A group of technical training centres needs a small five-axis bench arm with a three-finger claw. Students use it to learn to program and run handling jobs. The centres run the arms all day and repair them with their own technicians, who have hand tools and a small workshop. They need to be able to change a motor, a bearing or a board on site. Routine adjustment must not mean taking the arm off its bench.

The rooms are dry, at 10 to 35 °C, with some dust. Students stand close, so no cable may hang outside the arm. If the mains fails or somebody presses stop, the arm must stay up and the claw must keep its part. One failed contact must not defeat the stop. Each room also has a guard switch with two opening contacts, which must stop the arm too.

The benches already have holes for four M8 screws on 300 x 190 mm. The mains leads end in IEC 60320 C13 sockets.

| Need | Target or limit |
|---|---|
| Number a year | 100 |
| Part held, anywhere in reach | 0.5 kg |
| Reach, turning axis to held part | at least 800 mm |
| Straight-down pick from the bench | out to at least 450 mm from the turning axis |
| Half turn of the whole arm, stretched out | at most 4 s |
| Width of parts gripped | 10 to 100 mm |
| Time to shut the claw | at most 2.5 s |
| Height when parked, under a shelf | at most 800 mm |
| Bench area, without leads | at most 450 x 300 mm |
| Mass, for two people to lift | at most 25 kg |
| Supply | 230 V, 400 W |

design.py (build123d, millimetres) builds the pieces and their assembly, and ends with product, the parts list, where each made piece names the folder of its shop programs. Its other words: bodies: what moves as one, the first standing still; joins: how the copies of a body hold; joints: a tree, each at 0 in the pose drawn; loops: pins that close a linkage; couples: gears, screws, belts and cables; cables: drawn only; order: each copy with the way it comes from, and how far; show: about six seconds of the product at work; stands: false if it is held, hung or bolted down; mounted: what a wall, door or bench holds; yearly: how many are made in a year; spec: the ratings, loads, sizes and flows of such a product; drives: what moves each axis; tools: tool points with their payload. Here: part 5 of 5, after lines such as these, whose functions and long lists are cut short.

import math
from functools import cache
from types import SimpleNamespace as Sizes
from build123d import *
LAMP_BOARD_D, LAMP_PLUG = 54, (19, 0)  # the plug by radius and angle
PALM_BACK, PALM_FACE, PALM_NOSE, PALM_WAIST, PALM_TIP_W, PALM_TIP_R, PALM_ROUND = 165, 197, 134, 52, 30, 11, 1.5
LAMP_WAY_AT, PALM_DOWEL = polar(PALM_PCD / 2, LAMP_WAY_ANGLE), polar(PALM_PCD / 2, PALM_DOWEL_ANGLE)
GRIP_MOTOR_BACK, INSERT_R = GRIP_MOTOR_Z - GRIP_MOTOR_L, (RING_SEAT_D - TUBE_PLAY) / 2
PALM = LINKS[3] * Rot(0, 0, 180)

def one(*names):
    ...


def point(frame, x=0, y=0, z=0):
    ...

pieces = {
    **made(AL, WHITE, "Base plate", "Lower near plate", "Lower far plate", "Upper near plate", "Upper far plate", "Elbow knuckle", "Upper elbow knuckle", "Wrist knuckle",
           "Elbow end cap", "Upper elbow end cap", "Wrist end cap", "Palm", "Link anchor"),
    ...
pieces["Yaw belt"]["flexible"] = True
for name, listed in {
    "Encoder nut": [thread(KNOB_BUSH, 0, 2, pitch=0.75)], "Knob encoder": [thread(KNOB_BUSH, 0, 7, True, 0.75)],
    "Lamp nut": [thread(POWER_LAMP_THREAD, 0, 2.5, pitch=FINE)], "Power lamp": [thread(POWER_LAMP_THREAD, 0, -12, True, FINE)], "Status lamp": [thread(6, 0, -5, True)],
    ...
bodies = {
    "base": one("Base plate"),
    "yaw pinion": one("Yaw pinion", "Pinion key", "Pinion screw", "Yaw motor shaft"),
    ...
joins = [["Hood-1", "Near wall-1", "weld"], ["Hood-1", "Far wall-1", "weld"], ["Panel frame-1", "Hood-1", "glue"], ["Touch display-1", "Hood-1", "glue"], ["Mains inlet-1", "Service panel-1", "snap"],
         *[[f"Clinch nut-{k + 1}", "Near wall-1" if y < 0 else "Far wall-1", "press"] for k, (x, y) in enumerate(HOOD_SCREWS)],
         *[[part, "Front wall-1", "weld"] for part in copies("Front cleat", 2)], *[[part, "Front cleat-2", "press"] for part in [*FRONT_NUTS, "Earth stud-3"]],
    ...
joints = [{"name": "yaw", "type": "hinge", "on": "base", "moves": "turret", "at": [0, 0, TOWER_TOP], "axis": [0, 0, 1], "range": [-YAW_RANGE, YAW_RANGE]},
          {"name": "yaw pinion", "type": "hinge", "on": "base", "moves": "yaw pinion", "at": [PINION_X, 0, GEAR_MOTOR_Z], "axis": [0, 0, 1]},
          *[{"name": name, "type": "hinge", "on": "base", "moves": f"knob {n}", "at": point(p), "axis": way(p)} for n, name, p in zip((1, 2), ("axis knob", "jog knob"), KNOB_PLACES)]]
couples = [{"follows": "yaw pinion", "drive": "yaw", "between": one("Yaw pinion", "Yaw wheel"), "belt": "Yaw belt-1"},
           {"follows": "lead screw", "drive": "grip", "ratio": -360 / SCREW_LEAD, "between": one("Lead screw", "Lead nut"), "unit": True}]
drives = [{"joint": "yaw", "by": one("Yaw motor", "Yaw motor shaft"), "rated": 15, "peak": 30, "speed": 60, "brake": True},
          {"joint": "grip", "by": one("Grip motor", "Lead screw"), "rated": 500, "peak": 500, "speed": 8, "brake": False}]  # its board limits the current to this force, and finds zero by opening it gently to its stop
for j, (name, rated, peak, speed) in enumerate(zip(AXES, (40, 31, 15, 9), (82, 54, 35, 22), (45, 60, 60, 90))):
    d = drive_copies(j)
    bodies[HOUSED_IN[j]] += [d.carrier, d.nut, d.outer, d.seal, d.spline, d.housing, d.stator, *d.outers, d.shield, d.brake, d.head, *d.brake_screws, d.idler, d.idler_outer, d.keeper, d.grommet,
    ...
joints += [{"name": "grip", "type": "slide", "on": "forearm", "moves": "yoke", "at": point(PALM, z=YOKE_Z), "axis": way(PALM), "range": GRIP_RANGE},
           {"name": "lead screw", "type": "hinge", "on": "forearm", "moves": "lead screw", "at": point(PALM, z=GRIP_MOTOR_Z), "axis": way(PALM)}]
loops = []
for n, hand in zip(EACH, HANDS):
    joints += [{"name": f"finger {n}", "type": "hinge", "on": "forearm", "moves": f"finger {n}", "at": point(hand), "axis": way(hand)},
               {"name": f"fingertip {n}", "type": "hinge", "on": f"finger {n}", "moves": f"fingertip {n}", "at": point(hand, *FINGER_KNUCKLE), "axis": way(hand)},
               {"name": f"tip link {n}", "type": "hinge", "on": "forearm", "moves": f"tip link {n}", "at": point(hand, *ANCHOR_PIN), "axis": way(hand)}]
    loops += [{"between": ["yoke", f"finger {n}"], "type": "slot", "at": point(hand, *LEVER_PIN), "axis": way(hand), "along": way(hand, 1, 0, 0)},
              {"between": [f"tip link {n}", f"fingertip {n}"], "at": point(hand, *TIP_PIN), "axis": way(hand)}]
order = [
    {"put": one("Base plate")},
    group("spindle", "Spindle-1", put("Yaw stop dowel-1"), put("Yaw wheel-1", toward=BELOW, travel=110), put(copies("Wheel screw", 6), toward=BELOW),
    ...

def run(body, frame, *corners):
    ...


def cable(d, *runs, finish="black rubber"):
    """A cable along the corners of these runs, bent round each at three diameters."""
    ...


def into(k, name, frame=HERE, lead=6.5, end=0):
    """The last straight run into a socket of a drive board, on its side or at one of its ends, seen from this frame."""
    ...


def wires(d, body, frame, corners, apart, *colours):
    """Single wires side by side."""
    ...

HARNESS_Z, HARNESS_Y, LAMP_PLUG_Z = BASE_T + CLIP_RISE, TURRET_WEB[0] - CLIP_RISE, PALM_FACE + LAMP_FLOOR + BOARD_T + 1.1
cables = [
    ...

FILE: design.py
    *wires(1, "forearm", PALM, [*into(5, "motor", PALM)[::-1], *[(-5, y, GRIP_MOTOR_BACK - back) for y, back in ((-25, 16), (-14, 5), (-14, 0))]], (0.55, 0, -0.9), "red", "yellow", "blue"),  # grip motor
    cable(1, run("forearm", PALM, *into(5, "encoders", PALM, 5)[::-1], *[(-2, y, GRIP_MOTOR_BACK - back) for y, back in ((-24, 12), (-14, 4), (-14, 0))]), finish="grey rubber"),  # its encoder
    *wires(1, "forearm", PALM, [*into(5, "lamps", PALM)[::-1], (9, -24, 97), (*LAMP_WAY_AT, GRIP_MOTOR_BACK + 4), (*LAMP_WAY_AT, LAMP_PLUG_Z), (LAMP_PLUG[0], -3.5, LAMP_PLUG_Z)], (1.1, 0, 0), "red", "black"),  # palm lamp
]

product = {
    "name": "A five-axis bench arm with a three-finger claw",
    "yearly": 100,
    "pieces": pieces, "bodies": bodies, "joins": joins, "joints": joints, "loops": loops, "couples": couples, "drives": drives, "cables": cables, "order": order,
    "tools": [{"on": "Palm-1", "at": point(PALM, z=PALM_FACE + 165), "payload_kg": 0.5}],
    "stands": False, "mounted": one("Base plate"),
    "show": [{"move": {"yaw": -35, "shoulder": 50, "elbow": 12, "upper elbow": -12, "wrist": -6}, "seconds": 1.6}, {"light": True, "seconds": 0.3}, {"move": {"grip": -12}, "seconds": 1.6},
             {"move": {"yaw": 60, "shoulder": 20, "elbow": -25, "upper elbow": -20, "wrist": 35}, "seconds": 1.8}, {"move": {"grip": 0}, "seconds": 1.6},
             {"move": {"yaw": 0, "shoulder": 0, "elbow": 0, "upper elbow": 0, "wrist": 0}, "seconds": 1.2}],
    "spec": {"grams": 17000, "size": [None, None, 700], "volts": 230, "watts": 400},
}
